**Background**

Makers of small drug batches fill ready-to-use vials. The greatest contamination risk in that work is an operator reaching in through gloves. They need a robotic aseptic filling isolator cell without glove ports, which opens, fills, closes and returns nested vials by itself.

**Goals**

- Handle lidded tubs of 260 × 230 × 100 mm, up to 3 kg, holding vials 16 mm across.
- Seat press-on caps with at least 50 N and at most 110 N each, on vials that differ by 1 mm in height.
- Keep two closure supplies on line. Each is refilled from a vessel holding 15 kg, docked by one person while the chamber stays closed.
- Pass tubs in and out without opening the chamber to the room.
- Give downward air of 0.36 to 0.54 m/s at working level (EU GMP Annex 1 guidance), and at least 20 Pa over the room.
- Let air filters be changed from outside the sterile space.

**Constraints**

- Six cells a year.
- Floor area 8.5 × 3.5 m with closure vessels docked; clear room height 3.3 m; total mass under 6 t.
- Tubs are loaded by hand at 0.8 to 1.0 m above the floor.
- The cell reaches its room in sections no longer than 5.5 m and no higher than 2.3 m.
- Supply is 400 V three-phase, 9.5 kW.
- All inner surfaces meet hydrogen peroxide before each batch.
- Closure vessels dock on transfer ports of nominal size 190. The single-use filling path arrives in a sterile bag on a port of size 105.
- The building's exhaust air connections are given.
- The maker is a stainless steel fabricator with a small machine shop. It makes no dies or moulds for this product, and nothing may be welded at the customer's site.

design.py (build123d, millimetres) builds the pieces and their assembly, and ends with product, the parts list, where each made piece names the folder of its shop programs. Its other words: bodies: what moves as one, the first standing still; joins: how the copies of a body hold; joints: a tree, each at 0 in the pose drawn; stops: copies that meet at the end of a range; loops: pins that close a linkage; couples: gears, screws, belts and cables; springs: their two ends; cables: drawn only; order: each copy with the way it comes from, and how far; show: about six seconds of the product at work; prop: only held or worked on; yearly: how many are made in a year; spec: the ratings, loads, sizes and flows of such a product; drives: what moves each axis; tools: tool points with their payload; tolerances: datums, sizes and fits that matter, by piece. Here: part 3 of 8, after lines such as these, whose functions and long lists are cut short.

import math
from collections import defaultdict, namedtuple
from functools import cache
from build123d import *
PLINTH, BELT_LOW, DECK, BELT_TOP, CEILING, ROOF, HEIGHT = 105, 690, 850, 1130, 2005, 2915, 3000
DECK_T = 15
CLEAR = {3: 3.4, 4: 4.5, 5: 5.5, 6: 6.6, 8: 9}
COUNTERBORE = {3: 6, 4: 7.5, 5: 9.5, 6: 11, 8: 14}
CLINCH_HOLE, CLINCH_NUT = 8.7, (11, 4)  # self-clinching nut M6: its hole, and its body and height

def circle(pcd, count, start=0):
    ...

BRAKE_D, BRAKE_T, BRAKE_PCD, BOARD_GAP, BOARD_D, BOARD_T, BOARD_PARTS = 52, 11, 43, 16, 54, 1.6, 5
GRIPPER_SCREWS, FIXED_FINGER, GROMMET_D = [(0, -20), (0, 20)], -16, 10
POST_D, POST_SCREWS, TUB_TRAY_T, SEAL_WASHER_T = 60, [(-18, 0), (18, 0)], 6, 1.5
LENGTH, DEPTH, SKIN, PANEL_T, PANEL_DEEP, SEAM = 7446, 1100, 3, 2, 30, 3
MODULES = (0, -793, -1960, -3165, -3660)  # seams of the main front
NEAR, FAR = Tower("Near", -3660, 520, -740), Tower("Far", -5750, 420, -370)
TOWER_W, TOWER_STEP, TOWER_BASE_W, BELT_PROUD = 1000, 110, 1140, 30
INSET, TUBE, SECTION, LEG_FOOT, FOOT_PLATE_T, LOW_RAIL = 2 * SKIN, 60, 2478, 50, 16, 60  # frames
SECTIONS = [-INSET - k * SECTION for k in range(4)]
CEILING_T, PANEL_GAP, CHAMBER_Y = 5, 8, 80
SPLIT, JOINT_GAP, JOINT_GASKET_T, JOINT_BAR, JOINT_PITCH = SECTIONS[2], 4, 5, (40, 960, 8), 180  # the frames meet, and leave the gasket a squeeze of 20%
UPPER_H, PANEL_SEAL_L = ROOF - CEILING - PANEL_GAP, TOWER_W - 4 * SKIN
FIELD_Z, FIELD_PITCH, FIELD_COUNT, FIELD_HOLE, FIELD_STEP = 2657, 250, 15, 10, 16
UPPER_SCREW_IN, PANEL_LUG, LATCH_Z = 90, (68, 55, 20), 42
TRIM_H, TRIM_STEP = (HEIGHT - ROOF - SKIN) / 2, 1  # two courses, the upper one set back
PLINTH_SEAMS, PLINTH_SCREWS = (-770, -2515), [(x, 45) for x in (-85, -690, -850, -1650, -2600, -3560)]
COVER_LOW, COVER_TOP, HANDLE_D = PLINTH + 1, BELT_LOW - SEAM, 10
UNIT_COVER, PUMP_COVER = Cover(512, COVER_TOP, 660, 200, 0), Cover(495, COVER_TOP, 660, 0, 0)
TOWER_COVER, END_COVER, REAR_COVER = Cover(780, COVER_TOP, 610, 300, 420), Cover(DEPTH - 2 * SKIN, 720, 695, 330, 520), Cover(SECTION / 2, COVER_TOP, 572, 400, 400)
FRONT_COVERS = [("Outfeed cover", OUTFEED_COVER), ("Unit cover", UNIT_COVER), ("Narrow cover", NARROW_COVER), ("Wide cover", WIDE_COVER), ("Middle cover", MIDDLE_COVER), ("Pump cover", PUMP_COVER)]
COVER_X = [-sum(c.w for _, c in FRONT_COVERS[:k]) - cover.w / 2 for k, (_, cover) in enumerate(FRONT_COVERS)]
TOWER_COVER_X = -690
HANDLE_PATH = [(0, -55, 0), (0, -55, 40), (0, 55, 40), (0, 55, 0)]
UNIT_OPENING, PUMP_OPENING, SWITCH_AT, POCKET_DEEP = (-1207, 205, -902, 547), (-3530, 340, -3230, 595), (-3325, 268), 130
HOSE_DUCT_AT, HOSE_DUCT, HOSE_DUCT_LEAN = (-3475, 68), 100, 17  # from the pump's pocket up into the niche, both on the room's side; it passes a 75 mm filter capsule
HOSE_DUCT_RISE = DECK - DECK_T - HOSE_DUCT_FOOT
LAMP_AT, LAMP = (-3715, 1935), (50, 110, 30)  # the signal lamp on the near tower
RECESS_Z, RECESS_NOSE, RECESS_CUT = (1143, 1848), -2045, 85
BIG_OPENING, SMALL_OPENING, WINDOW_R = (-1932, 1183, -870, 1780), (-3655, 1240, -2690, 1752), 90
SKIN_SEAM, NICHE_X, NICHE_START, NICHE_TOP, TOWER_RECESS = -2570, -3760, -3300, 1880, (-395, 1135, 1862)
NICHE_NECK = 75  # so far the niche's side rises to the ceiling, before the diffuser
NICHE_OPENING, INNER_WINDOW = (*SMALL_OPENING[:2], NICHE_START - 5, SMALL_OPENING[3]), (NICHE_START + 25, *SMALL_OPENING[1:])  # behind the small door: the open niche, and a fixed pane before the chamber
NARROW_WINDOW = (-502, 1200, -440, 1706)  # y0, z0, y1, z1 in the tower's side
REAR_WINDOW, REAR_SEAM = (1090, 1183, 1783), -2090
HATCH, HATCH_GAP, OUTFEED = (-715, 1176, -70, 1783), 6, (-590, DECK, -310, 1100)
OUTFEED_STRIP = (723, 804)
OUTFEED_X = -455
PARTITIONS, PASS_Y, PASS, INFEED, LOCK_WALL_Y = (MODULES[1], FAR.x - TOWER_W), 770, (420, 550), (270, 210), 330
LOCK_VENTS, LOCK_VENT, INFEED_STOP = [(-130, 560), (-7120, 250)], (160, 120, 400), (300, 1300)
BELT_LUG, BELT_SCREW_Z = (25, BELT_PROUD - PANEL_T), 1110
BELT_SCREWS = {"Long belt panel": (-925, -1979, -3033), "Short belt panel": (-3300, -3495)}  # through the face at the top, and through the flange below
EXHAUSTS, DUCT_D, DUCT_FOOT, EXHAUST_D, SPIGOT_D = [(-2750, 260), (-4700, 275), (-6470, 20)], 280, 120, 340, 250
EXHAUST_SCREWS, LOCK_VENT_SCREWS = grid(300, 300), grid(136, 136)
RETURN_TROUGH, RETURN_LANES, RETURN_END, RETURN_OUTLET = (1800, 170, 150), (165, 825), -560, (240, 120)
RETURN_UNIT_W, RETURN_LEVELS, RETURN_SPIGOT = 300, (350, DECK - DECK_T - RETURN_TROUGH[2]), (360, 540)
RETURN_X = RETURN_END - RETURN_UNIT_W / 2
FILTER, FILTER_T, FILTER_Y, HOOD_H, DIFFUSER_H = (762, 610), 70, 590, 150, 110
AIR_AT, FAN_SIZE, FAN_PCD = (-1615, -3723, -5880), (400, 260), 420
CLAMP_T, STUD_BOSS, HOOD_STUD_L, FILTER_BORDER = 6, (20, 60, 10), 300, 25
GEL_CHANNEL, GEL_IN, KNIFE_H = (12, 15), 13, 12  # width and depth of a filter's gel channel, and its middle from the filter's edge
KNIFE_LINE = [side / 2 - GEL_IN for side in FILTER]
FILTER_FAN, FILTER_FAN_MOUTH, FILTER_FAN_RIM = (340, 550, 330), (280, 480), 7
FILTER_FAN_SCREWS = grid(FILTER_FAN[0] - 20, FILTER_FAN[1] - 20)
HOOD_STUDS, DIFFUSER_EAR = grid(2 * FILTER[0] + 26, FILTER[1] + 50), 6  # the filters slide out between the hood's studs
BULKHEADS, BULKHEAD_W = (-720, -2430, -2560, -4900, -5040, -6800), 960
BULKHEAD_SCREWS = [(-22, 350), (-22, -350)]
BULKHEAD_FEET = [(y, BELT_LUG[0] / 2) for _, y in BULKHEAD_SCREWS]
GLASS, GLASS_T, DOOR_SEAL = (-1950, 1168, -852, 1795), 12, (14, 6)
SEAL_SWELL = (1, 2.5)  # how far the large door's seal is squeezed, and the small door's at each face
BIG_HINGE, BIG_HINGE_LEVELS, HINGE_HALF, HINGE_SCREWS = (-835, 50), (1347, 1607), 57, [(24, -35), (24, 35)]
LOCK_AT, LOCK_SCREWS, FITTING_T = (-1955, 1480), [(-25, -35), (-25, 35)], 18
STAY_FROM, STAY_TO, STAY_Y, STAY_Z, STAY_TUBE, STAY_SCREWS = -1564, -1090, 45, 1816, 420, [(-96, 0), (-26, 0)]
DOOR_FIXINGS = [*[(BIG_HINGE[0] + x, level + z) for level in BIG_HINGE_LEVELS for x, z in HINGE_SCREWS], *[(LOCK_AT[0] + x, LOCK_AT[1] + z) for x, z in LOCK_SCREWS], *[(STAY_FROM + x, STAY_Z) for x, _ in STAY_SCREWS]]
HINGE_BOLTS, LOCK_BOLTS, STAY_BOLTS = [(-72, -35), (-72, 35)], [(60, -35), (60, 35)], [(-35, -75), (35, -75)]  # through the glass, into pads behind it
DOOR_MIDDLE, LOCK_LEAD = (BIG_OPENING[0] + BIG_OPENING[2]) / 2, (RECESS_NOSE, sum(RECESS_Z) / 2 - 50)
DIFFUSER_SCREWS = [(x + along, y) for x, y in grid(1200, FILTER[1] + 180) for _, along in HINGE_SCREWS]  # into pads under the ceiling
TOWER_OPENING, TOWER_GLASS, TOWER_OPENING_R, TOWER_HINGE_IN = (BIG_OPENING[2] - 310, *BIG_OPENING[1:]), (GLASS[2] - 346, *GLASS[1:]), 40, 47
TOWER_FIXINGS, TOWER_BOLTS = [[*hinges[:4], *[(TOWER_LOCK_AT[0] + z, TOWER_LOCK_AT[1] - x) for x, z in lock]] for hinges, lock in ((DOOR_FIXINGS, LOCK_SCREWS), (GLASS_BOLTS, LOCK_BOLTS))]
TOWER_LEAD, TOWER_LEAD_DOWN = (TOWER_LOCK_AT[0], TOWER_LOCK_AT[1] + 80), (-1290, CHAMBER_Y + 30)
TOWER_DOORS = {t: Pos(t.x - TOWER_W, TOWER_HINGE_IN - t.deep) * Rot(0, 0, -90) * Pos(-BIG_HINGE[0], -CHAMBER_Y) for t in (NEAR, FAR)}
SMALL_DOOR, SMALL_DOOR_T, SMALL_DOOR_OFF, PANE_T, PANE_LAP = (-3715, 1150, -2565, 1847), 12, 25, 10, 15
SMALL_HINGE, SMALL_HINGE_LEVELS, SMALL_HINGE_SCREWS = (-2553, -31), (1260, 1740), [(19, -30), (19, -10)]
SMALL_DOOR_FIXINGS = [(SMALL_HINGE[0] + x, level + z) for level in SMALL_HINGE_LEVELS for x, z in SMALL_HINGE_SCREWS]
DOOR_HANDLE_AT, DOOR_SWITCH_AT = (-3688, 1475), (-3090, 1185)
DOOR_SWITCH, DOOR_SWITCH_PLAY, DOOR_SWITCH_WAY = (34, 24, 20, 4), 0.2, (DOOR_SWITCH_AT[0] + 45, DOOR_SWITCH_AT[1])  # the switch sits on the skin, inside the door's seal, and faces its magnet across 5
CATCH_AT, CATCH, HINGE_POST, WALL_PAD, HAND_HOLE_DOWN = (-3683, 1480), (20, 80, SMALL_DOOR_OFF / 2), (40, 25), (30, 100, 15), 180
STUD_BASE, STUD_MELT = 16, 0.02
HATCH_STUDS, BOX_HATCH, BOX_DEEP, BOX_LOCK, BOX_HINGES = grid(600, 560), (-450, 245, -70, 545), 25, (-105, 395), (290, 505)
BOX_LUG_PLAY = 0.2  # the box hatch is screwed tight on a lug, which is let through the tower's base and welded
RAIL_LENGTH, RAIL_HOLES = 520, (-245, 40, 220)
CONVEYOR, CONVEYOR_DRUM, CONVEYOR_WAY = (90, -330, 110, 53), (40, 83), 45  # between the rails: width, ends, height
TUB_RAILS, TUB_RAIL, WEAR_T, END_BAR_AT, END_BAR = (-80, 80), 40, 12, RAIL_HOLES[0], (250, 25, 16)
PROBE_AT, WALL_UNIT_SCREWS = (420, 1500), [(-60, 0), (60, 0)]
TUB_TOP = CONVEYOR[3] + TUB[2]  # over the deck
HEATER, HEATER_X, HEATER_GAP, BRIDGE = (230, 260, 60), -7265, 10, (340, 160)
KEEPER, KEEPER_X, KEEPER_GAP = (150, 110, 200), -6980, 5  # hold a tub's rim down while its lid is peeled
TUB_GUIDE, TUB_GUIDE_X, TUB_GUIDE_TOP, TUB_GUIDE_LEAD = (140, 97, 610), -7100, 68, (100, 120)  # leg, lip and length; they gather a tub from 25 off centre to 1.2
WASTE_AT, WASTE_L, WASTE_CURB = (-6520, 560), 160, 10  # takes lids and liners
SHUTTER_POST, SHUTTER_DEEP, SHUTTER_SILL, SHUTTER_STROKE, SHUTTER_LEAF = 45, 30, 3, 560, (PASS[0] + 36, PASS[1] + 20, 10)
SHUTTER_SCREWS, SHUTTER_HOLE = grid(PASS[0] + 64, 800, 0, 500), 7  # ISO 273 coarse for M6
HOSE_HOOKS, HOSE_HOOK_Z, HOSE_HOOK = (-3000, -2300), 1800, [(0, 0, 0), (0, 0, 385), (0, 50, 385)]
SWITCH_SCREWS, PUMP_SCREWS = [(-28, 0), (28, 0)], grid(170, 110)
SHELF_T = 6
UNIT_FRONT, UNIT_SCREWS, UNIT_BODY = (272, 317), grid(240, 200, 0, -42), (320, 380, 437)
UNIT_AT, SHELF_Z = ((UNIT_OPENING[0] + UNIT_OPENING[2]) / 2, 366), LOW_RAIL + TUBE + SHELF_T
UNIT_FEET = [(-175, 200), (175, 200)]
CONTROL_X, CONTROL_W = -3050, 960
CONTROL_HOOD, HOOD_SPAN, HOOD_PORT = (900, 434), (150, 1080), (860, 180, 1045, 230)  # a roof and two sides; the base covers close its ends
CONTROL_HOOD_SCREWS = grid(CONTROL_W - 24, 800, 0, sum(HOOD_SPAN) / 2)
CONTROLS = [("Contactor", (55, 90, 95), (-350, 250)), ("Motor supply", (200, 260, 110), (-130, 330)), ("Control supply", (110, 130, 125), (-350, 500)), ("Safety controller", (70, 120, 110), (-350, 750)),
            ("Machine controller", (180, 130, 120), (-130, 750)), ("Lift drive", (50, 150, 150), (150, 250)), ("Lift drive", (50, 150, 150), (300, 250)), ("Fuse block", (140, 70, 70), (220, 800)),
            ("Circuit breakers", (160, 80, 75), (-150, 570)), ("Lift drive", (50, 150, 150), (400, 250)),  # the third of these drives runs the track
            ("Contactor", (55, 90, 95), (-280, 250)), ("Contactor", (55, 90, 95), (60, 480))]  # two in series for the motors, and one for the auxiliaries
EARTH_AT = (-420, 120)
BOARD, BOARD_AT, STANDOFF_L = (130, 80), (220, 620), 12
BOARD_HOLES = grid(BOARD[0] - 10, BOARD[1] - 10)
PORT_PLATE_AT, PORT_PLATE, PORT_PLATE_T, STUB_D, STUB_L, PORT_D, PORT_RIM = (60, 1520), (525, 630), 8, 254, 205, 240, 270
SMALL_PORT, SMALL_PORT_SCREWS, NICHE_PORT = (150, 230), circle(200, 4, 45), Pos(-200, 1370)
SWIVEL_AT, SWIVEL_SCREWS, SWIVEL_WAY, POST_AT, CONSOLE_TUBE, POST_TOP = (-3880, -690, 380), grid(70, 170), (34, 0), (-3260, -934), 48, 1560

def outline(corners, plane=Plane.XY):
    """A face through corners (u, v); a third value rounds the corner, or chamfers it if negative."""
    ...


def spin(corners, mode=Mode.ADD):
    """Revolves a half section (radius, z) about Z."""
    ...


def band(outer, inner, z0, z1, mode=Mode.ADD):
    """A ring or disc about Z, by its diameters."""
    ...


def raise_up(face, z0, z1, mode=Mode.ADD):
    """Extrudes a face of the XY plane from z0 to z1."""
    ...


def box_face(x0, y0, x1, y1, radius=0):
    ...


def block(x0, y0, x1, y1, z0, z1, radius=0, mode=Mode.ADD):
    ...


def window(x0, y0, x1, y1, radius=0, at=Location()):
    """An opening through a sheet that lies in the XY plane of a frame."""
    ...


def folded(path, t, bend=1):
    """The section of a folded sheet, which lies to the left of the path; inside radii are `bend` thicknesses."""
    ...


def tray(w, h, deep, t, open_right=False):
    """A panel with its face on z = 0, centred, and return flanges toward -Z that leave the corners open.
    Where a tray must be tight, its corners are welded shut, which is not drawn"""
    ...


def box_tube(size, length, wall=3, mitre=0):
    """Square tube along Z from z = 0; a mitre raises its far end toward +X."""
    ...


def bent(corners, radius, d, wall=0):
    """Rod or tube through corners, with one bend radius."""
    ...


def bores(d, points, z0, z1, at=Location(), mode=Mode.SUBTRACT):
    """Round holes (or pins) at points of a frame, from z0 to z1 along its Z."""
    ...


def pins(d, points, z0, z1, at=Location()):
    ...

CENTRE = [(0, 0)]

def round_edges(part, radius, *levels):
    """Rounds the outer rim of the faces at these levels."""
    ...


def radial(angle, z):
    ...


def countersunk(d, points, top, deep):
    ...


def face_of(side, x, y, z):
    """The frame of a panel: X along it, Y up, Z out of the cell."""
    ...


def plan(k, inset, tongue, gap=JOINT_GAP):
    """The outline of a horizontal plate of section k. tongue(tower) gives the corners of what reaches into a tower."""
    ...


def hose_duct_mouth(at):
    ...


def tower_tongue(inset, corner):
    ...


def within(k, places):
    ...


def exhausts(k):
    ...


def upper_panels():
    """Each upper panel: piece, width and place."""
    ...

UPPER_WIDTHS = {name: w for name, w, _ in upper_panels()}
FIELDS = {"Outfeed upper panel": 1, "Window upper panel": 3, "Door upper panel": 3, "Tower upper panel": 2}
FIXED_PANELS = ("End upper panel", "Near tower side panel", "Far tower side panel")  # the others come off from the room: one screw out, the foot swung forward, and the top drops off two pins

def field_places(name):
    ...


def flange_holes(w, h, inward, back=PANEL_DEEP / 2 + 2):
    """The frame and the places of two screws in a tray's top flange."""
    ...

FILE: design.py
def roof_screws(k):
    """Places of the screws in roof k: those that stand in its threads as pins for the service panels, and those that go into the fixed panels and the bulkheads."""
    pegs, fixed = [], [(x + u, DEPTH / 2 + v) for x in BULKHEADS for u, v in BULKHEAD_SCREWS]
    for name, w, at in upper_panels():
        top, points = flange_holes(w, UPPER_H, UPPER_SCREW_IN)
        (fixed if name in FIXED_PANELS else pegs).extend(tuple((at * top * Pos(*p)).position)[:2] for p in points)
    return [within(k, pegs), within(k, fixed)]


def make_roof(k):
    with BuildPart() as roof:
        raise_up(plan(k, 0, tower_tongue(0, 2 * SKIN), 0), 0, SKIN)
        pegs, fixed = roof_screws(k)
        bores(5, pegs, 0, SKIN)
        bores(CLEAR[6], fixed, 0, SKIN)
        for place in exhausts(k):
            bores(SPIGOT_D + 4, [place], 0, SKIN)
    return roof.part

def make_bulkhead():
    with BuildPart() as bulkhead:
        extrude(Plane.XZ * folded([(0, 0), (0, ROOF - CEILING), (-40, ROOF - CEILING)], SKIN), BULKHEAD_W / 2, both=True)
        bores(CLINCH_HOLE, BULKHEAD_SCREWS, ROOF - CEILING - SKIN, ROOF - CEILING)
        bores(CLEAR[5], BULKHEAD_FEET, -SKIN, 0, face_of("right", 0, 0, 0))
    return bulkhead.part


# ---------------------------------------------------------------- skins and walls
@cache
def make_sheet(w, h, t=SKIN):
    """A plain sheet with its outer face on z = 0 and its lower right corner at the origin."""
    with BuildPart() as sheet:
        block(-w, 0, 0, h, -t, 0)
    return sheet.part


def cover_screws(cover, x=0):
    return [(x + side * cover.spread, cover.lock) for side in (1, -1) if cover.spread]


def cover_opening(cover, x, at=Location()):
    """The service opening behind a cover, and the holes for its screws' nuts."""
    window(x - cover.w / 2 + 30, COVER_LOW + 35, x + cover.w / 2 - 30, cover.lock - 25, 20, at)
    if cover.spread:
        bores(CLINCH_HOLE, cover_screws(cover, x), -2 * SKIN, 0, at)


def make_face_sheet(right, left, covers, nuts=()):
    """Lies on the frame behind the base covers"""
    with BuildPart() as sheet:
        block(left, 0, right, DECK, -2 * SKIN, -SKIN)
        for cover, x in covers:
            cover_opening(cover, x)
        if nuts:
            bores(CLINCH_HOLE, nuts, -2 * SKIN, 0)
    return sheet.part


def plinth_screws(right, left):
    return [(x, z) for x, z in PLINTH_SCREWS if left < x < right]


def make_plinth(right, left):
    with BuildPart() as plinth:
        block(left + SEAM / 2, 0, right - SEAM / 2, PLINTH - 2, -SKIN, 0)
        bores(CLEAR[6], plinth_screws(right, left), -SKIN, 0)
        for x in [x for x in PLINTH_SEAMS if left < x < right]:  # a seam within its length is cut as a slit
            window(x - SEAM / 2, 20, x + SEAM / 2, PLINTH)
    return plinth.part


FRONT_SHEET = [(cover, x) for (_, cover), x in zip(FRONT_COVERS, COVER_X)]
REAR_SHEET, END_SHEET = [(REAR_COVER, side * SECTION / 4) for side in (1, -1)], [(END_COVER, 0)]


def make_front_face_sheet():
    return make_face_sheet(-SKIN, NEAR.x, FRONT_SHEET, PLINTH_SCREWS)


def make_rear_face_sheet():
    """A top corner lets the joint's gasket by; the others are filled with weld."""
    with BuildPart() as sheet:
        add(make_face_sheet(SECTION / 2, -SECTION / 2, REAR_SHEET))
        for side in (1, -1):
            window(side * (SECTION - JOINT_GAP) / 2, DECK - DECK_T, side * SECTION / 2, DECK)
    return sheet.part


def make_end_face_sheet():
    return make_face_sheet(DEPTH / 2 - INSET, INSET - DEPTH / 2, END_SHEET)


def cover_plate(cover):
    block((SEAM - cover.w) / 2, COVER_LOW, (cover.w - SEAM) / 2, cover.top, -SKIN, 0, 2)
    if cover.spread:
        bores(CLEAR[6], cover_screws(cover), -SKIN, 0)


def make_cover(cover):
    with BuildPart() as plate:
        cover_plate(cover)
    return plate.part


def make_unit_cover():
    with BuildPart() as plate:
        cover_plate(UNIT_COVER)
        window(*UNIT_OPENING, 3, Pos(-COVER_X[1], 0))
    return plate.part


def make_vent_cover():
    """The rear cover through which the return unit's spigot stands"""
    (low, high), half = RETURN_SPIGOT, RETURN_UNIT_W / 2 + SEAM
    with BuildPart() as plate:
        cover_plate(REAR_COVER)
        window(-half, low - SEAM, half, high + SEAM, 3, Pos(SECTIONS[0] - REAR_COVER.w / 2 - RETURN_X, 0))
    return plate.part


def make_pump_cover():
    """Welded in, as it carries the pump and the main switch."""
    with BuildPart() as plate:
        cover_plate(PUMP_COVER)
        window(*PUMP_OPENING, 3, Pos(-COVER_X[5], 0))
        bores(40, [SWITCH_AT], -SKIN, 0, Pos(-COVER_X[5], 0))
        bores(CLEAR[4], SWITCH_SCREWS, -SKIN, 0, Pos(SWITCH_AT[0] - COVER_X[5], SWITCH_AT[1]))
    return plate.part


def make_handle():
    with BuildPart() as handle:
        bent(HANDLE_PATH, 15, HANDLE_D)
    return handle.part


def make_cover_screw():
    with BuildPart() as screw:
        spin([(0, -12), (3, -12), (3, 0), (13, 0), (13, 2), (10, 6), (0, 6)])
        block(-8, -1.5, 8, 1.5, 3, 6, mode=Mode.SUBTRACT)
    return screw.part


def make_outfeed_skin():
    with BuildPart() as skin:
        block(MODULES[1], OUTFEED_STRIP[1] + SEAM, 0, CEILING, -SKIN, 0)
        window(*HATCH, 3)
        window(*OUTFEED, 3)
    return skin.part


def make_sill_skin():
    with BuildPart() as skin:
        block(MODULES[2], BELT_LOW, MODULES[1] - 1, RECESS_Z[0], -SKIN, 0)
    return skin.part


def make_pier_skin():
    """Between the two windows, with the cut corners of the large window's recess."""
    right, (low, high) = MODULES[2] - 1, RECESS_Z
    with BuildPart() as skin:
        raise_up(outline([(SKIN_SEAM, BELT_LOW), (right, BELT_LOW), (right, low), (RECESS_NOSE, low + RECESS_CUT), (RECESS_NOSE, high - RECESS_CUT), (right, high), (right, CEILING), (SKIN_SEAM, CEILING)]), -SKIN, 0)
        bores(CLEAR[5], SMALL_DOOR_FIXINGS, -SKIN, 0)
    return skin.part


def make_door_skin():
    right = SKIN_SEAM - 2
    with BuildPart() as skin:
        raise_up(outline([(NEAR.x, BELT_LOW), (right, BELT_LOW), (right, CEILING), (NEAR.x - SKIN, CEILING), (NEAR.x - SKIN, CEILING - CEILING_T), (NICHE_X, CEILING - CEILING_T), (NICHE_X, DECK), (NEAR.x, DECK)]), -SKIN, 0)
        window(*SMALL_OPENING, WINDOW_R)
        window(MODULES[3] - SEAM / 2, SMALL_DOOR[3], MODULES[3] + SEAM / 2, CEILING + 1)
        window(-60, -50, 60, 50, 20, Pos(DOOR_SWITCH_AT[0], DOOR_SWITCH_AT[1] - HAND_HOLE_DOWN))  # behind the belt, for the door sensor's cable
        bores(GROMMET_D, [DOOR_SWITCH_WAY], -SKIN, 0)
    return skin.part


def make_side_skin(w):
    """Full-height skin to the left of a tower, notched for the tower's wider base."""
    wider, top = TOWER_BASE_W - TOWER_W, CEILING
    with BuildPart() as skin:
        raise_up(outline([(0, DECK), (0, top), (-w, top), (-w, 0), (-wider, 0), (-wider, DECK)]), -SKIN, 0)
        block(0, DECK, SKIN, top, -SKIN, 0)
    return skin.part


def make_gap_skin():
    return make_side_skin(NEAR.x - TOWER_W - SPLIT - JOINT_GAP / 2)


def make_far_gap_skin():
    """From the joint to the far tower."""
    with BuildPart() as skin:
        block(FAR.x, 0, SPLIT - JOINT_GAP / 2, CEILING, -SKIN, 0)
        block(FAR.x - SKIN, DECK, FAR.x, CEILING, -SKIN, 0)
    return skin.part


def rear_door_at(x):
    """Takes the large door from its place to the rear wall."""
    return Pos(x, DEPTH) * Rot(0, 0, 180) * Pos(-DOOR_MIDDLE, -CHAMBER_Y)


def make_rear_wall(rear):
    """Seen from the front, with its right edge at x = 0."""
    with BuildPart() as wall:
        block(-rear.w, BELT_LOW, 0, CEILING, 0, SKIN)
        for x in rear.panes:
            window(-REAR_WINDOW[0] / 2, REAR_WINDOW[1], REAR_WINDOW[0] / 2, REAR_WINDOW[2], WINDOW_R, Pos(x - rear.right, 0))
        for x in rear.doors:
            outside = Pos(x - rear.right + DOOR_MIDDLE, 0) * Rot(0, 180, 0)
            window(*BIG_OPENING, WINDOW_R, outside)
            bores(CLEAR[6], DOOR_FIXINGS, -SKIN, 0, outside)
            bores(GROMMET_D, [LOCK_LEAD], -SKIN, 0, outside)
    return wall.part


def make_end_skin(infeed):
    half = DEPTH / 2 - SKIN
    with BuildPart() as skin:
        block(-half, OUTFEED_STRIP[0], half, CEILING, -SKIN, 0)
        if infeed:
            middle = DEPTH / 2 - PASS_Y
            window(middle - INFEED[0] / 2, DECK, middle + INFEED[0] / 2, DECK + INFEED[1], 3)
            bores(SHUTTER_HOLE, SHUTTER_SCREWS, -SKIN, 0, Pos(middle, DECK))
            bores(22.5, [(DEPTH / 2 - INFEED_STOP[0], INFEED_STOP[1])], -SKIN, 0)
    return skin.part


def pass_wall(start, middle, end):
    """A wall from deck to ceiling, with a shutter's pass and screw holes."""
    near, far, top = middle - PASS[0] / 2, middle + PASS[0] / 2, DECK + PASS[1]
    raise_up(outline([(start, DECK), (near, DECK), (near, top, 20), (far, top, 20), (far, DECK), (end, DECK), (end, CEILING - CEILING_T), (start, CEILING - CEILING_T)]), 0, SKIN)
    bores(SHUTTER_HOLE, SHUTTER_SCREWS, 0, SKIN, Pos(middle, DECK))


def make_partition():
    with BuildPart() as wall:
        pass_wall(SKIN, PASS_Y, DEPTH - SKIN)
        bores(CLEAR[6], [*WALL_UNIT_SCREWS, *CENTRE], 0, SKIN, Pos(*PROBE_AT))
    return wall.part


def make_lock_wall():
    """Closes the outfeed lock behind the open mouth in the front"""
    with BuildPart() as wall:
        pass_wall(PARTITIONS[0] + SKIN, OUTFEED_X, -SKIN)
    return wall.part


def inner_window_face(lap=0):
    x0, z0, x1, z1 = INNER_WINDOW
    return outline([(x0 - lap, z0 - lap, 10), (x1 + lap, z0 - lap, WINDOW_R + lap), (x1 + lap, z1 + lap, WINDOW_R + lap), (x0 - lap, z1 + lap, 10)])


def make_inner_pane():
    """Bonded on the chamber's side, so that the small door opens only on the niche."""
    with BuildPart() as pane:
        raise_up(inner_window_face(PANE_LAP), -PANE_T, 0)
    return pane.part


def make_chamber_wall():
    with BuildPart() as wall:
        block(NICHE_X + SKIN, DECK, MODULES[1], CEILING - CEILING_T, -SKIN, 0)
        window(*BIG_OPENING, WINDOW_R)
        x0, z0, x1, z1 = NICHE_OPENING
        raise_up(outline([(x0, z0, WINDOW_R), (x1, z0, 10), (x1, z1, 10), (x0, z1, WINDOW_R)]), -SKIN, 0, Mode.SUBTRACT)
        raise_up(inner_window_face(), -SKIN, 0, Mode.SUBTRACT)
        bores(CLEAR[6], DOOR_FIXINGS, -SKIN, 0)
    return wall.part


LOCK_WAY = Pos(RECESS_NOSE, 50, 20) * Rot(0, 90, 0)


def make_big_reveal():
    """One half of the large window's recess."""
    half = (RECESS_Z[1] - RECESS_Z[0]) / 2
    with BuildPart() as reveal:
        extrude(folded([(RECESS_NOSE, 0.2), (RECESS_NOSE, half - RECESS_CUT), (MODULES[2], half), (MODULES[1], half)], PANEL_T), (CHAMBER_Y - SKIN) / 2, both=True)
        bores(GROMMET_D, CENTRE, -5, 5, LOCK_WAY)  # the lock's cable
    return reveal.part


def make_small_reveal():
    """Two sides of the tunnel behind the small door, which holds room air"""
    w, h = (SMALL_OPENING[2] - SMALL_OPENING[0]) / 2 + 8, (SMALL_OPENING[3] - SMALL_OPENING[1]) / 2 + 8
    with BuildPart() as reveal:
        extrude(folded([(-w, 0.5 - h), (-w, h), (w - 0.5, h)], PANEL_T), (CHAMBER_Y - SKIN) / 2, both=True)
    return reveal.part


NICHE_RUN = NICHE_START - NICHE_X - SKIN
NICHE_FRAME = Pos(NICHE_START, CHAMBER_Y + SKIN, 0) * Rot(0, 0, -45) * Rot(90, 0, 0)


def make_niche_wall():
    """Stands at 45 degrees behind the small door, and carries the port for the filling path."""
    with BuildPart() as wall:
        block(-NICHE_RUN * math.sqrt(2), DECK, 0, NICHE_TOP, -SKIN, 0)
        bores(SMALL_PORT[0], CENTRE, -SKIN, 0, NICHE_PORT)
        bores(CLEAR[6], SMALL_PORT_SCREWS, -SKIN, 0, NICHE_PORT)
    return wall.part


def make_niche_side():
    back, top, neck = CHAMBER_Y + NICHE_RUN, CEILING - CEILING_T, CHAMBER_Y + NICHE_NECK
    with BuildPart() as side:
        raise_up(outline([(0, DECK), (0, top), (-neck, top), (-neck, NICHE_TOP), (-back, NICHE_TOP), (-back, DECK)]), -SKIN, 0)
    return side.part


def make_niche_lid():
    with BuildPart() as lid:
        raise_up(outline([(SKIN, 0), (NICHE_RUN + 10, 0, 2), (0, NICHE_RUN + 10, 2), (0, NICHE_NECK), (SKIN, NICHE_NECK)]), 0, SKIN)
    return lid.part


def make_hose_duct():
    """Square tube, which leans back past the frame's rail"""
    lean, spare = math.radians(HOSE_DUCT_LEAN), HOSE_DUCT / 2
    with BuildPart(mode=Mode.PRIVATE) as tube:
        box_tube(HOSE_DUCT, HOSE_DUCT_RISE / math.cos(lean) + spare, SKIN, HOSE_DUCT_LEAN)
    with BuildPart() as duct:
        add(tube.part.moved(Pos(0, 0, -spare)))
        split(bisect_by=Plane((0, 0, 0), z_dir=(-math.sin(lean), 0, math.cos(lean))), keep=Keep.TOP)
    return duct.part


def make_hose_hook():
    """The port arm lays the filling hoses over it, clear of tubs and vials"""
    with BuildPart() as hook:
        bent(HOSE_HOOK, 15, HANDLE_D)
    return hook.part


def tower_band(right, left, front, z0, z1, t=SKIN):
    """A band round three sides of a tower, whose right side is x = 0."""
    raise_up(folded([(left, 0), (left, front), (right, front), (right, 0)], t), z0, z1)


def make_tower_wall(t):
    with BuildPart() as wall:
        tower_band(0, -TOWER_W, -t.deep, DECK, CEILING)
        x, z = t.port + PORT_PLATE_AT[0], PORT_PLATE_AT[1]
        window(x - 220, z - 285, x + 220, z + 285, 50, face_of("front", 0, -t.deep, 0))
        door = Pos(-t.x, 0) * TOWER_DOORS[t] * face_of("front", 0, CHAMBER_Y, 0)
        window(*TOWER_OPENING, TOWER_OPENING_R, door)
        bores(CLEAR[6], TOWER_FIXINGS, -SKIN, 0, door)
        bores(GROMMET_D, [TOWER_LEAD], -SKIN, 0, door)
        if t is NEAR:
            bores(22.5, [LAMP_AT], -SKIN, 0, face_of("front", -t.x, -t.deep, 0))
            side = face_of("right", 0, 0, 0)
            window(TOWER_RECESS[0], TOWER_RECESS[1], 10, TOWER_RECESS[2], 0, side)
            window(*NARROW_WINDOW, 10, side)
    return wall.part


def make_recess_pan():
    """Lets the small door reach into the tower's side."""
    front, low, high = TOWER_RECESS
    with BuildPart() as pan:
        tray(2 * PANEL_T + PANEL_T - front, high - low + 2 * PANEL_T, NEAR.x - SKIN - NICHE_X, PANEL_T, open_right=True)
    return pan.part


def make_tower_base(t):
    front = SKIN - t.deep - TOWER_STEP
    with BuildPart() as base:
        tower_band(-SKIN, SKIN - TOWER_BASE_W, front, 0, DECK - DECK_T)
        face = face_of("front", 0, front - SKIN, 0)
        cover_opening(TOWER_COVER, TOWER_COVER_X, face)
        if t is NEAR:
            bores(CLEAR[6], SWIVEL_SCREWS, -2 * SKIN, 0, face * Pos(SWIVEL_AT[0] - t.x, SWIVEL_AT[2]))
            bores(20, [SWIVEL_WAY], -2 * SKIN, 0, face * Pos(SWIVEL_AT[0] - t.x, SWIVEL_AT[2]))
            y0, z0, y1, z1 = BOX_HATCH
            window(y0 + 25, z0 + 25, y1 - 55, z1 - 25, 15, face_of("right", 0, 0, 0))
            half = BELT_LUG[0] / 2 + BOX_LUG_PLAY
            window(-half, -half, half, half, 0, face_of("right", 0, *BOX_LOCK))
    return base.part


def make_tower_plinth(t):
    with BuildPart() as plinth:
        raise_up(folded([(-SKIN, 0), (-SKIN, SKIN - t.deep - TOWER_STEP), (SKIN - TOWER_BASE_W, SKIN - t.deep - TOWER_STEP), (SKIN - TOWER_BASE_W, 0)], SKIN), 0, PLINTH - 2)
    return plinth.part


def belt_outline(t):
    return BELT_PROUD, -TOWER_BASE_W - 10, -t.deep - TOWER_STEP - 20


def make_tower_belt(t):
    with BuildPart() as belt:
        tower_band(*belt_outline(t), BELT_LOW, BELT_TOP - SKIN)
    return belt.part


def make_tower_ledge(t):
    right, left, front = belt_outline(t)
    with BuildPart() as ledge:
        raise_up(outline([(left, 0), (left, front, 2 * SKIN), (right, front, 2 * SKIN), (right, 0), (0, 0), (0, -t.deep, 2 * SKIN), (-TOWER_W, -t.deep, 2 * SKIN), (-TOWER_W, 0)]), -SKIN, 0)
    return ledge.part


def make_tower_trim(t):
    k = 1 if t is NEAR else 2
    right, left = SECTIONS[k:k + 2]
    with BuildPart() as trim:
        raise_up(folded([(left - t.x, 0), (-TOWER_W, 0), (-TOWER_W, -t.deep), (0, -t.deep), (0, 0), (right - t.x, 0)], SKIN), 0, TRIM_H)
    return trim.part


def make_upper_panel(name):
    w = UPPER_WIDTHS[name]
    with BuildPart() as panel:
        tray(w - 2 * SEAM, UPPER_H, PANEL_DEEP, PANEL_T)
        top, points = flange_holes(w, UPPER_H, UPPER_SCREW_IN)
        bores(CLINCH_HOLE if name in FIXED_PANELS else CLEAR[6], points, -PANEL_T, 0, top)
        if name not in FIXED_PANELS:
            bores(CLEAR[5], [(0, LATCH_Z - PANEL_GAP - UPPER_H / 2)], -PANEL_T, 0)
        if name in FIELDS:
            half, level = FIELDS[name] * FIELD_PITCH / 2, field_places(name)[0][1]
            window(-half, level - FIELD_PITCH / 2, half, level + FIELD_PITCH / 2)
    return panel.part


def make_panel_lug():
    """Stands on the ceiling, and reaches over a service panel's flange to its face"""
    deep, high, t = PANEL_LUG
    with BuildPart() as lug:
        raise_up(outline([(PANEL_DEEP + 4, 0), (deep, 0), (deep, high, 10), (PANEL_T, high), (PANEL_T, high - 25), (PANEL_DEEP + 4, high - 25, 5)]), -t / 2, t / 2)
        bores(5, [(0, LATCH_Z)], PANEL_T, 16, Rot(0, 90, 0))
    return lug.part


def make_grille():
    """A perforated field, let flush into an upper panel."""
    holes = [at * Wire.make_rect(FIELD_HOLE, FIELD_HOLE) for at in GridLocations(FIELD_STEP, FIELD_STEP, FIELD_COUNT, FIELD_COUNT).local_locations]
    with BuildPart() as grille:
        extrude(Face(Wire.make_rect(FIELD_PITCH, FIELD_PITCH), holes), PANEL_T, dir=(0, 0, 1), clean=False)
    return grille.part


BELTS = {"Long belt panel": (MODULES[1], MODULES[3]), "Short belt panel": (MODULES[3], NEAR.x + BELT_PROUD)}


def belt_width(name):
    return BELTS[name][0] - BELTS[name][1] - SEAM


def belt_screws(name):
    """The frames and places of a belt panel's screws: in its face, and in its lower flange."""
    along, h = [x - sum(BELTS[name]) / 2 for x in BELT_SCREWS[name]], BELT_TOP - BELT_LOW
    return [(Location(), [(x, BELT_SCREW_Z - BELT_LOW - h / 2) for x in along]), (Pos(0, -h / 2, BELT_LUG[0] / 2 - BELT_PROUD) * Rot(90, 0, 0), [(x, 0) for x in along])]


def make_short_belt_panel():
    with BuildPart() as panel:
        tray(belt_width("Short belt panel"), BELT_TOP - BELT_LOW, BELT_PROUD, PANEL_T)
        for at, points in belt_screws("Short belt panel"):
            bores(CLEAR[5], points, -PANEL_T, 0, at)
    return panel.part


def make_long_belt_panel():
    """Folded back at its top and ends; the bottom return is a strip that is welded in"""
    end, h, edge = belt_width("Long belt panel") / 2, BELT_TOP - BELT_LOW, 2 * PANEL_T
    with BuildPart() as panel:
        extrude(Plane.XZ.offset(h / 2) * folded([(end, -BELT_PROUD), (end, 0), (-end, 0), (-end, -BELT_PROUD)], PANEL_T), h - edge, dir=BACK)
        extrude(Plane.YZ * folded([(h / 2, -BELT_PROUD), (h / 2, 0), (-h / 2, 0)], PANEL_T), end - edge, both=True)
        bores(CLEAR[5], belt_screws("Long belt panel")[0][1], -PANEL_T, 0)
    return panel.part


def make_long_belt_strip():
    end, (at, points) = belt_width("Long belt panel") / 2 - 2 * PANEL_T, belt_screws("Long belt panel")[1]
    with BuildPart() as strip:
        block(-end, (BELT_LOW - BELT_TOP) / 2, end, (BELT_LOW - BELT_TOP) / 2 + PANEL_T, -BELT_PROUD, -PANEL_T)
        bores(CLEAR[5], points, -PANEL_T, 0, at)
    return strip.part


def make_belt_lug():
    """Its face is z = 0. Also holds the box hatch, and the lids of a trolley's battery box"""
    size, length = BELT_LUG
    with BuildPart() as lug:
        block(-size / 2, -size / 2, size / 2, size / 2, -length, 0)
        bores(5, CENTRE, -16, 0)
    return lug.part


def make_seal_strip(length):
    with BuildPart() as strip:
        block(-10, -PANEL_GAP / 2, 10, PANEL_GAP / 2, -length / 2, length / 2)
    return strip.part


# ---------------------------------------------------------------- air handling
def make_slab(w, d, t, radius=0):
    """A bought pane, mat or filter, centred, with its underside on z = 0."""
    with BuildPart() as slab:
        block(-w / 2, -d / 2, w / 2, d / 2, 0, t, radius)
    return slab.part


def make_ceiling_filter():
    """A lip inside its gel channel finds the ceiling's opening"""
    (x, y), (width, depth) = (side / 2 - FILTER_BORDER - 0.3 for side in FILTER), GEL_CHANNEL
    with BuildPart() as cassette:
        block(0.5 - FILTER[0] / 2, -FILTER[1] / 2, FILTER[0] / 2 - 0.5, FILTER[1] / 2, 0, FILTER_T)
        block(-x, -y, x, y, 1 - CEILING_T, 0, 15)
        outer, inner = (box_face(*[way * (half + off) for way in (-1, 1) for half in KNIFE_LINE]) for off in (width / 2, -width / 2))
        raise_up(outer - inner, 0, depth, Mode.SUBTRACT)
    return cassette.part


def make_knife_edge():
    """Two sides of the rim that dips into a filter's gel. It is welded gas-tight to the ceiling and to its twin"""
    w, h = (half - PANEL_T / 2 for half in KNIFE_LINE)
    with BuildPart() as edge:
        raise_up(folded([(-w, -h), (-w, h), (w + PANEL_T, h)], PANEL_T), 0, KNIFE_H)
    return edge.part


def make_exhaust_duct():
    with BuildPart() as duct:
        band(DUCT_D, DUCT_D - 2 * PANEL_T, 0, CEILING - CEILING_T - DECK - DUCT_FOOT)
    return duct.part


def make_exhaust_unit():
    """Its spigot takes the building's exhaust duct."""
    high, r, spigot = ROOF - CEILING, EXHAUST_D / 2, SPIGOT_D / 2
    with BuildPart() as unit:
        spin([(DUCT_D / 2 - PANEL_T, 0), (r, 0), (r, high - 120), (spigot, high - 40), (spigot, high + 60), (spigot - 2, high + 60), (spigot - 2, high - 40), (DUCT_D / 2 - PANEL_T, high - 120)])
        housing_flange(EXHAUST_D, DUCT_D - 2 * PANEL_T, EXHAUST_SCREWS)
    return unit.part


def housing_flange(size, bore, screws):
    block(-size / 2 - 1, -size / 2 - 1, size / 2 + 1, size / 2 + 1, 0, FILTER_FAN_RIM, 6)
    bores(bore, CENTRE, 0, FILTER_FAN_RIM)
    bores(CLEAR[5], screws, 0, FILTER_FAN_RIM)


def make_return_trough():
    """Welded under a row of the deck's slots; its outlet lies on the return unit."""
    (length, w, deep), (along, across) = RETURN_TROUGH, RETURN_OUTLET
    with BuildPart() as trough:
        tray(length, w, deep, PANEL_T)
        window(-along / 2, -across / 2, along / 2, across / 2, 15, Pos((length - RETURN_UNIT_W) / 2, 0))
    return trough.part


def make_return_unit():
    """Its cartridge is changed from the end cover, and its spigot takes the building's exhaust duct. Valve and cartridge are not drawn"""
    half, (low, high), (along, across) = RETURN_UNIT_W / 2, RETURN_LEVELS, RETURN_OUTLET
    front, back = RETURN_LANES[0] - RETURN_TROUGH[1] / 2, RETURN_LANES[1] + RETURN_TROUGH[1] / 2
    with BuildPart() as unit:
        for wall, mode in ((0, Mode.ADD), (2 * PANEL_T, Mode.SUBTRACT)):
            block(wall - half, front + wall, half - wall, back - wall, low + wall, high - wall, mode=mode)
            block(wall - half, back - 2 * PANEL_T, half - wall, DEPTH + 40, RETURN_SPIGOT[0] + wall, RETURN_SPIGOT[1] - wall, mode=mode)
        for y in RETURN_LANES:
            window(-along / 2, -across / 2, along / 2, across / 2, 15, Pos(0, y, high))
    return unit.part


def make_hood_stud():
    """Its base is welded on the ceiling, and its rod is screwed out for transport"""
    w, d, high = STUD_BOSS
    with BuildPart() as stud:
        block(-w / 2, -d / 2, w / 2, d / 2, 0, high, 3)
        band(8, 0, high, HOOD_STUD_L)
    return stud.part


def make_lock_vent():
    d, bore, high = LOCK_VENT
    with BuildPart() as vent:
        band(d, bore, 0, high)
        housing_flange(d, bore, LOCK_VENT_SCREWS)
    return vent.part


def make_filter_fan():
    w, d, h = FILTER_FAN
    with BuildPart() as unit:
        block(-w / 2, -d / 2, w / 2, d / 2, 0, FILTER_FAN_RIM, 6)
        block(20 - w / 2, 20 - d / 2, w / 2 - 20, d / 2 - 20, FILTER_FAN_RIM, h, 10)
        bores(200, CENTRE, h - 60, h)
        bores(CLEAR[5], FILTER_FAN_SCREWS, 0, FILTER_FAN_RIM)
    return unit.part


def make_filter_hood():
    with BuildPart() as hood:
        tray(2 * FILTER[0] - 2, FILTER[1], HOOD_H - CLAMP_T, PANEL_T)
        for side in (1, -1):
            bores(300, [(side * FILTER[0] / 2, 0)], -PANEL_T, 0)
            bores(CLEAR[6], circle(FAN_PCD, 3), -PANEL_T, 0, Pos(side * FILTER[0] / 2, 0))
    return hood.part


def make_hood_clamp():
    """Presses hood and filters on their seals, and carries the fans. The nuts under it jack it up, and hold it while the filters are changed."""
    x, y = (v + 15 for v in HOOD_STUDS[-1])
    with BuildPart() as plate:
        block(-x, -y, x, y, 0, CLAMP_T, 10)
        bores(CLEAR[8], HOOD_STUDS, 0, CLAMP_T)
        for side in (1, -1):
            bores(300, [(side * FILTER[0] / 2, 0)], 0, CLAMP_T)
            bores(6, circle(FAN_PCD, 3), 0, CLAMP_T, Pos(side * FILTER[0] / 2, 0))
    return plate.part


def make_fan():
    d, h = FAN_SIZE
    with BuildPart() as fan:
        spin([(150, 0), (FAN_PCD / 2 + 12, 0), (FAN_PCD / 2 + 12, 4), (d / 2 - 5, 4), (d / 2 - 5, h - 60, 20), (130, h - 60), (130, h - 70), (150, h - 70)])
        band(150, 0, 60, h)
        for k in range(3):
            extrude(box_face(70, -5, 152, 5).moved(Pos(0, 0, 100) * Rot(0, 0, 120 * k)), 40)
        bores(CLEAR[6], circle(FAN_PCD, 3), 0, 4)
    return fan.part


def make_diffuser():
    """Hangs on its own pads under the ceiling."""
    with BuildPart() as diffuser:
        block(-FILTER[0] - 10, -FILTER[1] / 2 - 120, FILTER[0] + 10, FILTER[1] / 2 + 120, -DIFFUSER_H, 0, 30)
        block(25 - FILTER[0], -FILTER[1] / 2 - 60, FILTER[0] - 25, FILTER[1] / 2 + 60, 2 - DIFFUSER_H, 0, 15, Mode.SUBTRACT)
        w, length, t = WALL_PAD
        for pad in pairs(DIFFUSER_SCREWS):
            raise_up(box_face(-w / 2 - 5, -length / 2 - 5, w / 2 + 5, length / 2 + 5, 5).moved(pad), -t, 0, Mode.SUBTRACT)
        bores(CLEAR[6], DIFFUSER_SCREWS, -t - DIFFUSER_EAR, -t)
        bores(20, DIFFUSER_SCREWS, -DIFFUSER_H, -t - DIFFUSER_EAR)
    return diffuser.part


# ---------------------------------------------------------------- doors
UPRIGHT = Rot(90, 0, 0)  # a front panel's frame without its shift


def make_door_seal(opening, radius):
    (x0, z0, x1, z1), (w, t) = opening, DOOR_SEAL
    with BuildPart() as seal:
        block(x0 - w, z0 - w, x1 + w, z1 + w, 0, t + SEAL_SWELL[0], radius + w)
        window(x0, z0, x1, z1, radius)
    return seal.part

def make_door_glass(size, bolts):
    """Drilled before it is toughened. The sealing bushes in its holes come with the fittings, and are not drawn"""
    with BuildPart() as glass:
        block(*size, 0, GLASS_T, 40)
        bores(CLEAR[6], bolts, 0, GLASS_T)
    return glass.part


def make_wall_pad():
    """Welded behind the chamber wall or under the ceiling, or clamped behind a door's glass, with blind threads, so that no screw hole opens the chamber"""
    w, length, t = WALL_PAD
    with BuildPart() as pad:
        block(-w / 2, -length / 2, w / 2, length / 2, -t, 0)
        bores(6, [(0, z) for _, z in HINGE_SCREWS], -12, 0)
    return pad.part


def make_hinge_post():
    """Carries a door's hinges from deck to ceiling, with blind threads for either kind of hinge. A 250 N lean on an open rear door gives 40 MPa"""
    w, t = HINGE_POST
    with BuildPart() as post:
        block(-w / 2, DECK, w / 2, CEILING - CEILING_T, -t, 0)
        for d, fixings in ((5, SMALL_DOOR_FIXINGS), (6, DOOR_FIXINGS[:4])):
            bores(d, [(0, z) for _, z in fixings], -14, 0)
    return post.part


def make_hinge_base():
    with BuildPart() as hinge:
        block(-12, 12, 35, 30, -HINGE_HALF, HINGE_HALF, 2)
        for z0, z1 in ((-HINGE_HALF, -27), (27, HINGE_HALF)):
            raise_up(outline([(-10, 13), (-10, -4, 3), (-2, -10), (-2, -22), (10, -22, 3), (10, 13)]), z0, z1)
        band(8, 0, -27, 27)
        bores(CLEAR[6], HINGE_SCREWS, -30, -12, UPRIGHT)
    return hinge.part


def make_hinge_leaf():
    with BuildPart() as leaf:
        block(-100, 2, -12, 12, -HINGE_HALF, HINGE_HALF, 1)
        block(-14, 2, 0, 9, -26.9, 26.9)
        band(20, 0, -26.9, 26.9)
        band(8.06, 0, -27, 27, Mode.SUBTRACT)
        bores(CLEAR[6], HINGE_BOLTS, -12, -2, UPRIGHT)
    return leaf.part


def make_door_lock():
    with BuildPart() as lock:
        block(-50, -55, -1, 55, 0, 35, 5)
        bores(CLEAR[6], LOCK_SCREWS, 0, 35)
        bores(COUNTERBORE[6], LOCK_SCREWS, FITTING_T, 35)
    return lock.part


def make_lock_plate():
    with BuildPart() as plate:
        block(0, -55, 88, 55, 18, 28, 4)
        block(6, -45, 18, 45, 28, 55, 4)
        bores(CLEAR[6], LOCK_BOLTS, 18, 28)
    return plate.part


def make_stay_bracket():
    with BuildPart() as bracket:
        block(-108, CHAMBER_Y - STAY_Y - FITTING_T, 14, CHAMBER_Y - STAY_Y, -14, 22, 2)
        block(-12, -12, 12, 21, 10, 22, 4)
        band(8, 0, -10, 10)
        bores(CLEAR[6], STAY_SCREWS, STAY_Y - CHAMBER_Y, 0, UPRIGHT)
    return bracket.part


def make_stay_tube():
    with BuildPart() as tube:
        band(22, 0, -9, 9.9)
        pins(18, CENTRE, 5, STAY_TUBE, Rot(0, 90, 0))
        band(8.06, 0, -10, 10, Mode.SUBTRACT)
        bores(8.06, CENTRE, 30, STAY_TUBE, Rot(0, 90, 0))
    return tube.part


def make_stay_rod():
    with BuildPart() as rod:
        band(22, 0, -6, 6)
        pins(8, CENTRE, STAY_FROM - STAY_TO + 40, -5, Rot(0, 90, 0))
        band(8.06, 0, -6, 6, Mode.SUBTRACT)
    return rod.part


def make_stay_plate():
    with BuildPart() as plate:
        block(-50, 7, 45, 17, -104, -12, 1)
        block(-12, -12, 12, 17, -20, -6.1, 3)
        band(8, 0, -7, 8)
        bores(CLEAR[6], STAY_BOLTS, -17, -7, UPRIGHT)
    return plate.part


def small_door_face(inset):
    x0, z0, x1, z1 = SMALL_DOOR
    return outline([(x0 + inset, z0 + inset, 3), (x1 - inset, z0 + inset, 3), (x1 - inset, z1 - inset, 3), (x0 + inset, z1 - inset, 0.6 * inset - RECESS_CUT)])


def make_small_door():
    """The switch's magnet is bonded on the sill of a small window, flush with the door's back."""
    x, y = (side / 2 + DOOR_SWITCH_PLAY for side in DOOR_SWITCH[:2])
    with BuildPart() as door:
        raise_up(small_door_face(0), 0, SMALL_DOOR_T)
        window(*SMALL_OPENING, WINDOW_R)
        window(-x, -y, x, y, DOOR_SWITCH[3], Pos(DOOR_SWITCH_AT[0], DOOR_SWITCH_AT[1] + DOOR_SWITCH_PLAY))
    return door.part


def make_small_door_seal():
    with BuildPart() as seal:
        for inset, mode in ((3, Mode.ADD), (20, Mode.SUBTRACT)):
            raise_up(small_door_face(inset), -SEAL_SWELL[1], SMALL_DOOR_OFF + SEAL_SWELL[1], mode)
    return seal.part


def make_pane(opening, radius, lap=PANE_LAP):
    return make_slab(opening[2] - opening[0] + 2 * lap, opening[3] - opening[1] + 2 * lap, PANE_T, radius + lap)


def make_pin_hinge_base():
    with BuildPart() as hinge:
        raise_up(outline([(-8, -8, 6), (8, -8, 6), (8, 25), (27, 25), (27, 31), (-4, 31), (-4, 8), (-8, 8, 3)]), -40, 0)
        block(6, -20, 12, 0, -10, 0)
        block(6, -20, 12, -10, 0, 20)
        band(8, 0, 0, 37)
        band(16, 0, 36.1, 40)
        bores(CLEAR[5], SMALL_HINGE_SCREWS, -31, -25, UPRIGHT)
    return hinge.part


def make_pin_hinge_leaf():
    with BuildPart() as leaf:
        band(16, 0, 0.05, 36)
        block(-12, -6, 0, 6, 0.05, 36)
        band(8.06, 0, 0, 36, Mode.SUBTRACT)
    return leaf.part


# ---------------------------------------------------------------- hatches, rails and units in the base
HATCH_W, HATCH_H = HATCH[2] - HATCH[0], HATCH[3] - HATCH[1]


def make_weld_stud():
    with BuildPart() as stud:
        spin([(0, 0), (STUD_BASE / 2, 0), (STUD_BASE / 2, 0.7), (2.5, 0.7), (2.5, 12), (0, 12)])
    return stud.part


def make_hatch_frame(lap, t, hole):
    """The frame behind the blind hatch, or its gasket."""
    with BuildPart() as frame:
        block(-HATCH_W / 2 - lap, -HATCH_H / 2 - lap, HATCH_W / 2 + lap, HATCH_H / 2 + lap, -t, 0, 4)
        window(40 - HATCH_W / 2, 40 - HATCH_H / 2, HATCH_W / 2 - 40, HATCH_H / 2 - 40, 10)
        bores(hole, HATCH_STUDS, -t, 0)
    return frame.part


def make_box_hatch():
    y0, z0, y1, z1 = BOX_HATCH
    with BuildPart() as hatch:
        tray(y1 - y0, z1 - z0, BOX_DEEP, PANEL_T)
        bores(CLEAR[5], [(BOX_LOCK[0] - (y0 + y1) / 2, 0)], -PANEL_T, 0)
    return hatch.part


def make_box_hinge():
    with BuildPart() as hinge:
        block(-40, -20, 0, 20, 0, 18, 2)
        pins(20, [(-28, 18)], -28, 28, Rot(90, 0, 0))
    return hinge.part


def make_tub_rail():
    with BuildPart() as rail:
        box_tube(TUB_RAIL, RAIL_LENGTH)
        for y in RAIL_HOLES:
            bores(CLEAR[6], CENTRE, -TUB_RAIL / 2, TUB_RAIL / 2, radial(270, y + RAIL_LENGTH / 2))
    return rail.part


def make_wear_strip():
    with BuildPart() as strip:
        block(-TUB_RAIL / 2, -RAIL_LENGTH / 2, TUB_RAIL / 2, RAIL_LENGTH / 2, -WEAR_T, 0)
        countersunk(6, [(0, y) for y in RAIL_HOLES], 0, WEAR_T)
    return strip.part


DRUM_AXIS = Pos(0, CONVEYOR_DRUM[1], CONVEYOR[3] / 2) * Rot(0, 90, 0)


def make_conveyor():
    """Drawn as one with its belt, which stands 1 over the wear strips"""
    w, back, front, h = CONVEYOR
    with BuildPart() as conveyor:
        extrude(Plane.YZ * box_face(back, 0, front, h, 24), w / 2, both=True)
        bores(CONVEYOR_DRUM[0] + 0.06, CENTRE, 3.95 - w / 2, w / 2 - 3.95, DRUM_AXIS)
        bores(20, CENTRE, -w / 2, w / 2, DRUM_AXIS)
        bores(6, POST_SCREWS, 0, 16)
    return conveyor.part


def make_heater_bridge():
    """Holds the heater close over a tub's lid"""
    (w, length), top = BRIDGE, TUB_TOP + HEATER_GAP + HEATER[2] + SKIN
    with BuildPart() as bridge:
        extrude(Plane.XZ * folded([(w / 2, 0), (w / 2, top), (-w / 2, top), (-w / 2, 0)], SKIN), length / 2, both=True)
        bores(CLEAR[6], WALL_UNIT_SCREWS, top - SKIN, top)
    return bridge.part


def make_tub_keeper():
    (leg, lip, length), top = KEEPER, TUB_TOP + KEEPER_GAP + SKIN
    with BuildPart() as keeper:
        extrude(Plane.XZ * folded([(leg, 0), (leg, top), (lip, top)], SKIN), length / 2, both=True)
    return keeper.part


def make_tub_guide():
    """Its lip leads a tub's foot to the middle of the infeed, under the fork's way. Both ends are alike, so that it serves either side"""
    (leg, lip, length), (lead, mouth) = TUB_GUIDE, TUB_GUIDE_LEAD
    with BuildPart() as guide:
        extrude(Plane.YZ * folded([(leg, 0), (leg, TUB_GUIDE_TOP), (lip, TUB_GUIDE_TOP)], SKIN), length / 2, both=True)
        for end in (1, -1):
            raise_up(outline([(end * length / 2, mouth), (end * length / 2, lip), (end * (length / 2 - lead), lip)]), 0, TUB_GUIDE_TOP, Mode.SUBTRACT)
    return guide.part


def make_waste_port():
    """A chute, on whose foot a pack of endless liner is clamped after welding. The filled end is crimped twice and cut off between the crimps, so that the chamber stays shut"""
    r = DUCT_D / 2
    with BuildPart() as port:
        spin([(r - PANEL_T, WASTE_L), (r, WASTE_L), (r, 80), (r + 15, 80, 5), (r + 15, 0, 5), (r, 0), (r, -280, 40), (12, -350), (12, -380), (0, -380), (0, -345), (r - PANEL_T, -278, 38)])
    return port.part


def make_signal_lamp():
    w, h, deep = LAMP
    with BuildPart() as lamp:
        block(-w / 2, -h / 2, w / 2, h / 2, 0, deep, 12)
        round_edges(lamp.part, 8, deep)
        band(22, 0, -18, 0)
    return lamp.part


def make_shutter_frame():
    """Its origin lies on the deck, in the middle of the pass"""
    half, (w, h, t) = PASS[0] / 2, SHUTTER_LEAF
    top = SHUTTER_SILL + h + SHUTTER_STROKE
    with BuildPart() as frame:
        block(-half - SHUTTER_POST, 0, half + SHUTTER_POST, top + 12, 0, SHUTTER_DEEP)
        block(-half, SHUTTER_SILL, half, top, 0, SHUTTER_DEEP, mode=Mode.SUBTRACT)
        block(-w / 2 - 0.05, SHUTTER_SILL, w / 2 + 0.05, top, 1, t + 1.1, mode=Mode.SUBTRACT)
        bores(6, SHUTTER_SCREWS, 0, 16)
    return frame.part


def make_nozzle():
    with BuildPart() as nozzle:
        spin([(0, -DECK_T - 15), (4, -DECK_T - 15), (4, -DECK_T), (6, -DECK_T), (6, 0), (15, 0), (15, 45), (6, 60), (0, 60)])
    return nozzle.part


def make_end_bar():
    w, d, h = END_BAR
    with BuildPart() as bar:
        block(-w / 2, -d / 2, w / 2, d / 2, 0, h)
        bores(CLEAR[5], [(x, 0) for x in TUB_RAILS], 0, h)
    return bar.part


def make_wall_unit(w, h, deep):
    with BuildPart() as unit:
        block(-w / 2, -h / 2, w / 2, h / 2, 0, deep, 15)
        bores(6, WALL_UNIT_SCREWS, 0, 16)
    return unit.part


def make_pump_pocket():
    x0, z0, x1, z1 = PUMP_OPENING
    with BuildPart() as pocket:
        tray(x1 - x0 + 2 * PANEL_T, z1 - z0 + 2 * PANEL_T, POCKET_DEEP, PANEL_T)
        bores(CLEAR[5], PUMP_SCREWS, -PANEL_T, 0)
        hose_duct_mouth(UPRIGHT * Pos(HOSE_DUCT_AT[0] - (x0 + x1) / 2, HOSE_DUCT_AT[1] - SKIN - POCKET_DEEP, (z1 - z0) / 2))
        bores(24, [(0, 0)], -PANEL_T, 0)
    return pocket.part


def make_pump():
    with BuildPart() as pump:
        block(-105, -80, 105, 80, 0, 60, 10)
        bores(5, PUMP_SCREWS, 0, 14)
        bores(12.06, CENTRE, 30, 60)
    return pump.part


def make_pump_rotor():
    with BuildPart() as rotor:
        spin([(0, 31), (6, 31), (6, 60.5), (68, 60.5), (68, 100, 6), (0, 100)])
        pins(26, circle(80, 4, 45), 100, 106)
    return rotor.part


def make_main_switch():
    with BuildPart() as switch:
        block(-42, -42, 42, 42, 0, 12, 5)
        band(38, 0, -70, 0)
        bores(4, SWITCH_SCREWS, 0, 10)
    return switch.part


def make_switch_knob():
    with BuildPart() as knob:
        band(56, 0, 12, 20)
        block(-8, -28, 8, 28, 20, 40, 4)
    return knob.part


def make_unit_front():
    w, h = UNIT_FRONT
    with BuildPart() as front:
        block(-w / 2, -h / 2, w / 2, h / 2, -SKIN, 0, 4)
        window(-44, h / 2 - 48, 44, h / 2 - 12, 4)
        for k in range(-5, 6):
            window(23 * k - 5, h / 2 - 88, 23 * k + 5, h / 2 - (12 if abs(k) > 2 else 60), 2)
        bores(CLEAR[5], UNIT_SCREWS, -SKIN, 0)
    return front.part


def make_peroxide_unit():
    w, d, h = UNIT_BODY
    with BuildPart() as unit:
        block(-w / 2, 22, w / 2, 22 + d, 0, h, 6)
        block(-w / 2 - 30, 170, w / 2 + 30, 230, 0, 4, 6)
        block(-UNIT_FRONT[0] / 2 + 3, 2 * SKIN, UNIT_FRONT[0] / 2 - 3, 23, 88, 398)
        bores(CLEAR[6], UNIT_FEET, 0, 4)
        bores(5, UNIT_SCREWS, -20, -2 * SKIN, Pos(0, 0, UNIT_AT[1] - SHELF_Z) * UPRIGHT)
    return unit.part


def make_unit_shelf():
    with BuildPart() as shelf:
        block(-200, INSET + 10, 200, DEPTH - INSET - 10, -SHELF_T, 0)
        bores(6, UNIT_FEET, -SHELF_T, 0)
    return shelf.part


def ears(size, x=0, y=0):
    return [(x, y + side * (size[1] / 2 + 10)) for side in (1, -1)]


def make_control_shelf():
    with BuildPart() as shelf:
        block(-CONTROL_W / 2, INSET + 10, CONTROL_W / 2, DEPTH - INSET - 10, -SHELF_T, 0)
        bores(5, [EARTH_AT, *CONTROL_HOOD_SCREWS, *[p for _, size, place in CONTROLS for p in ears(size, *place)]], -SHELF_T, 0)
        bores(4.2, BOARD_HOLES, -SHELF_T, 0, Pos(*BOARD_AT))
    return shelf.part


def make_control_hood():
    """Keeps drips and hands off the controls"""
    (w, h), (front, back), foot = CONTROL_HOOD, HOOD_SPAN, CONTROL_W / 2
    with BuildPart() as hood:
        path = [(-foot, 0), (-w / 2, 0), (-w / 2, h), (w / 2, h), (w / 2, 0), (foot, 0)]
        extrude(Plane.XZ.offset(-front) * folded(path, PANEL_T), back - front, dir=BACK)
        for side in (1, -1):
            window(*HOOD_PORT, 15, face_of("right", side * w / 2, 0, 0))
        bores(CLEAR[5], CONTROL_HOOD_SCREWS, 0, PANEL_T)
    return hood.part


def make_control_unit(size):
    w, d, h = size
    with BuildPart() as unit:
        block(-w / 2, -d / 2, w / 2, d / 2, 0, h, 3)
        block(-12, -d / 2 - 20, 12, d / 2 + 20, 0, 3, 4)
        bores(CLEAR[5], ears(size), 0, 3)
    return unit.part


def make_bus_board():
    with BuildPart() as board:
        block(-BOARD[0] / 2, -BOARD[1] / 2, BOARD[0] / 2, BOARD[1] / 2, 0, BOARD_T)
        bores(3.2, BOARD_HOLES, 0, BOARD_T)
    return board.part
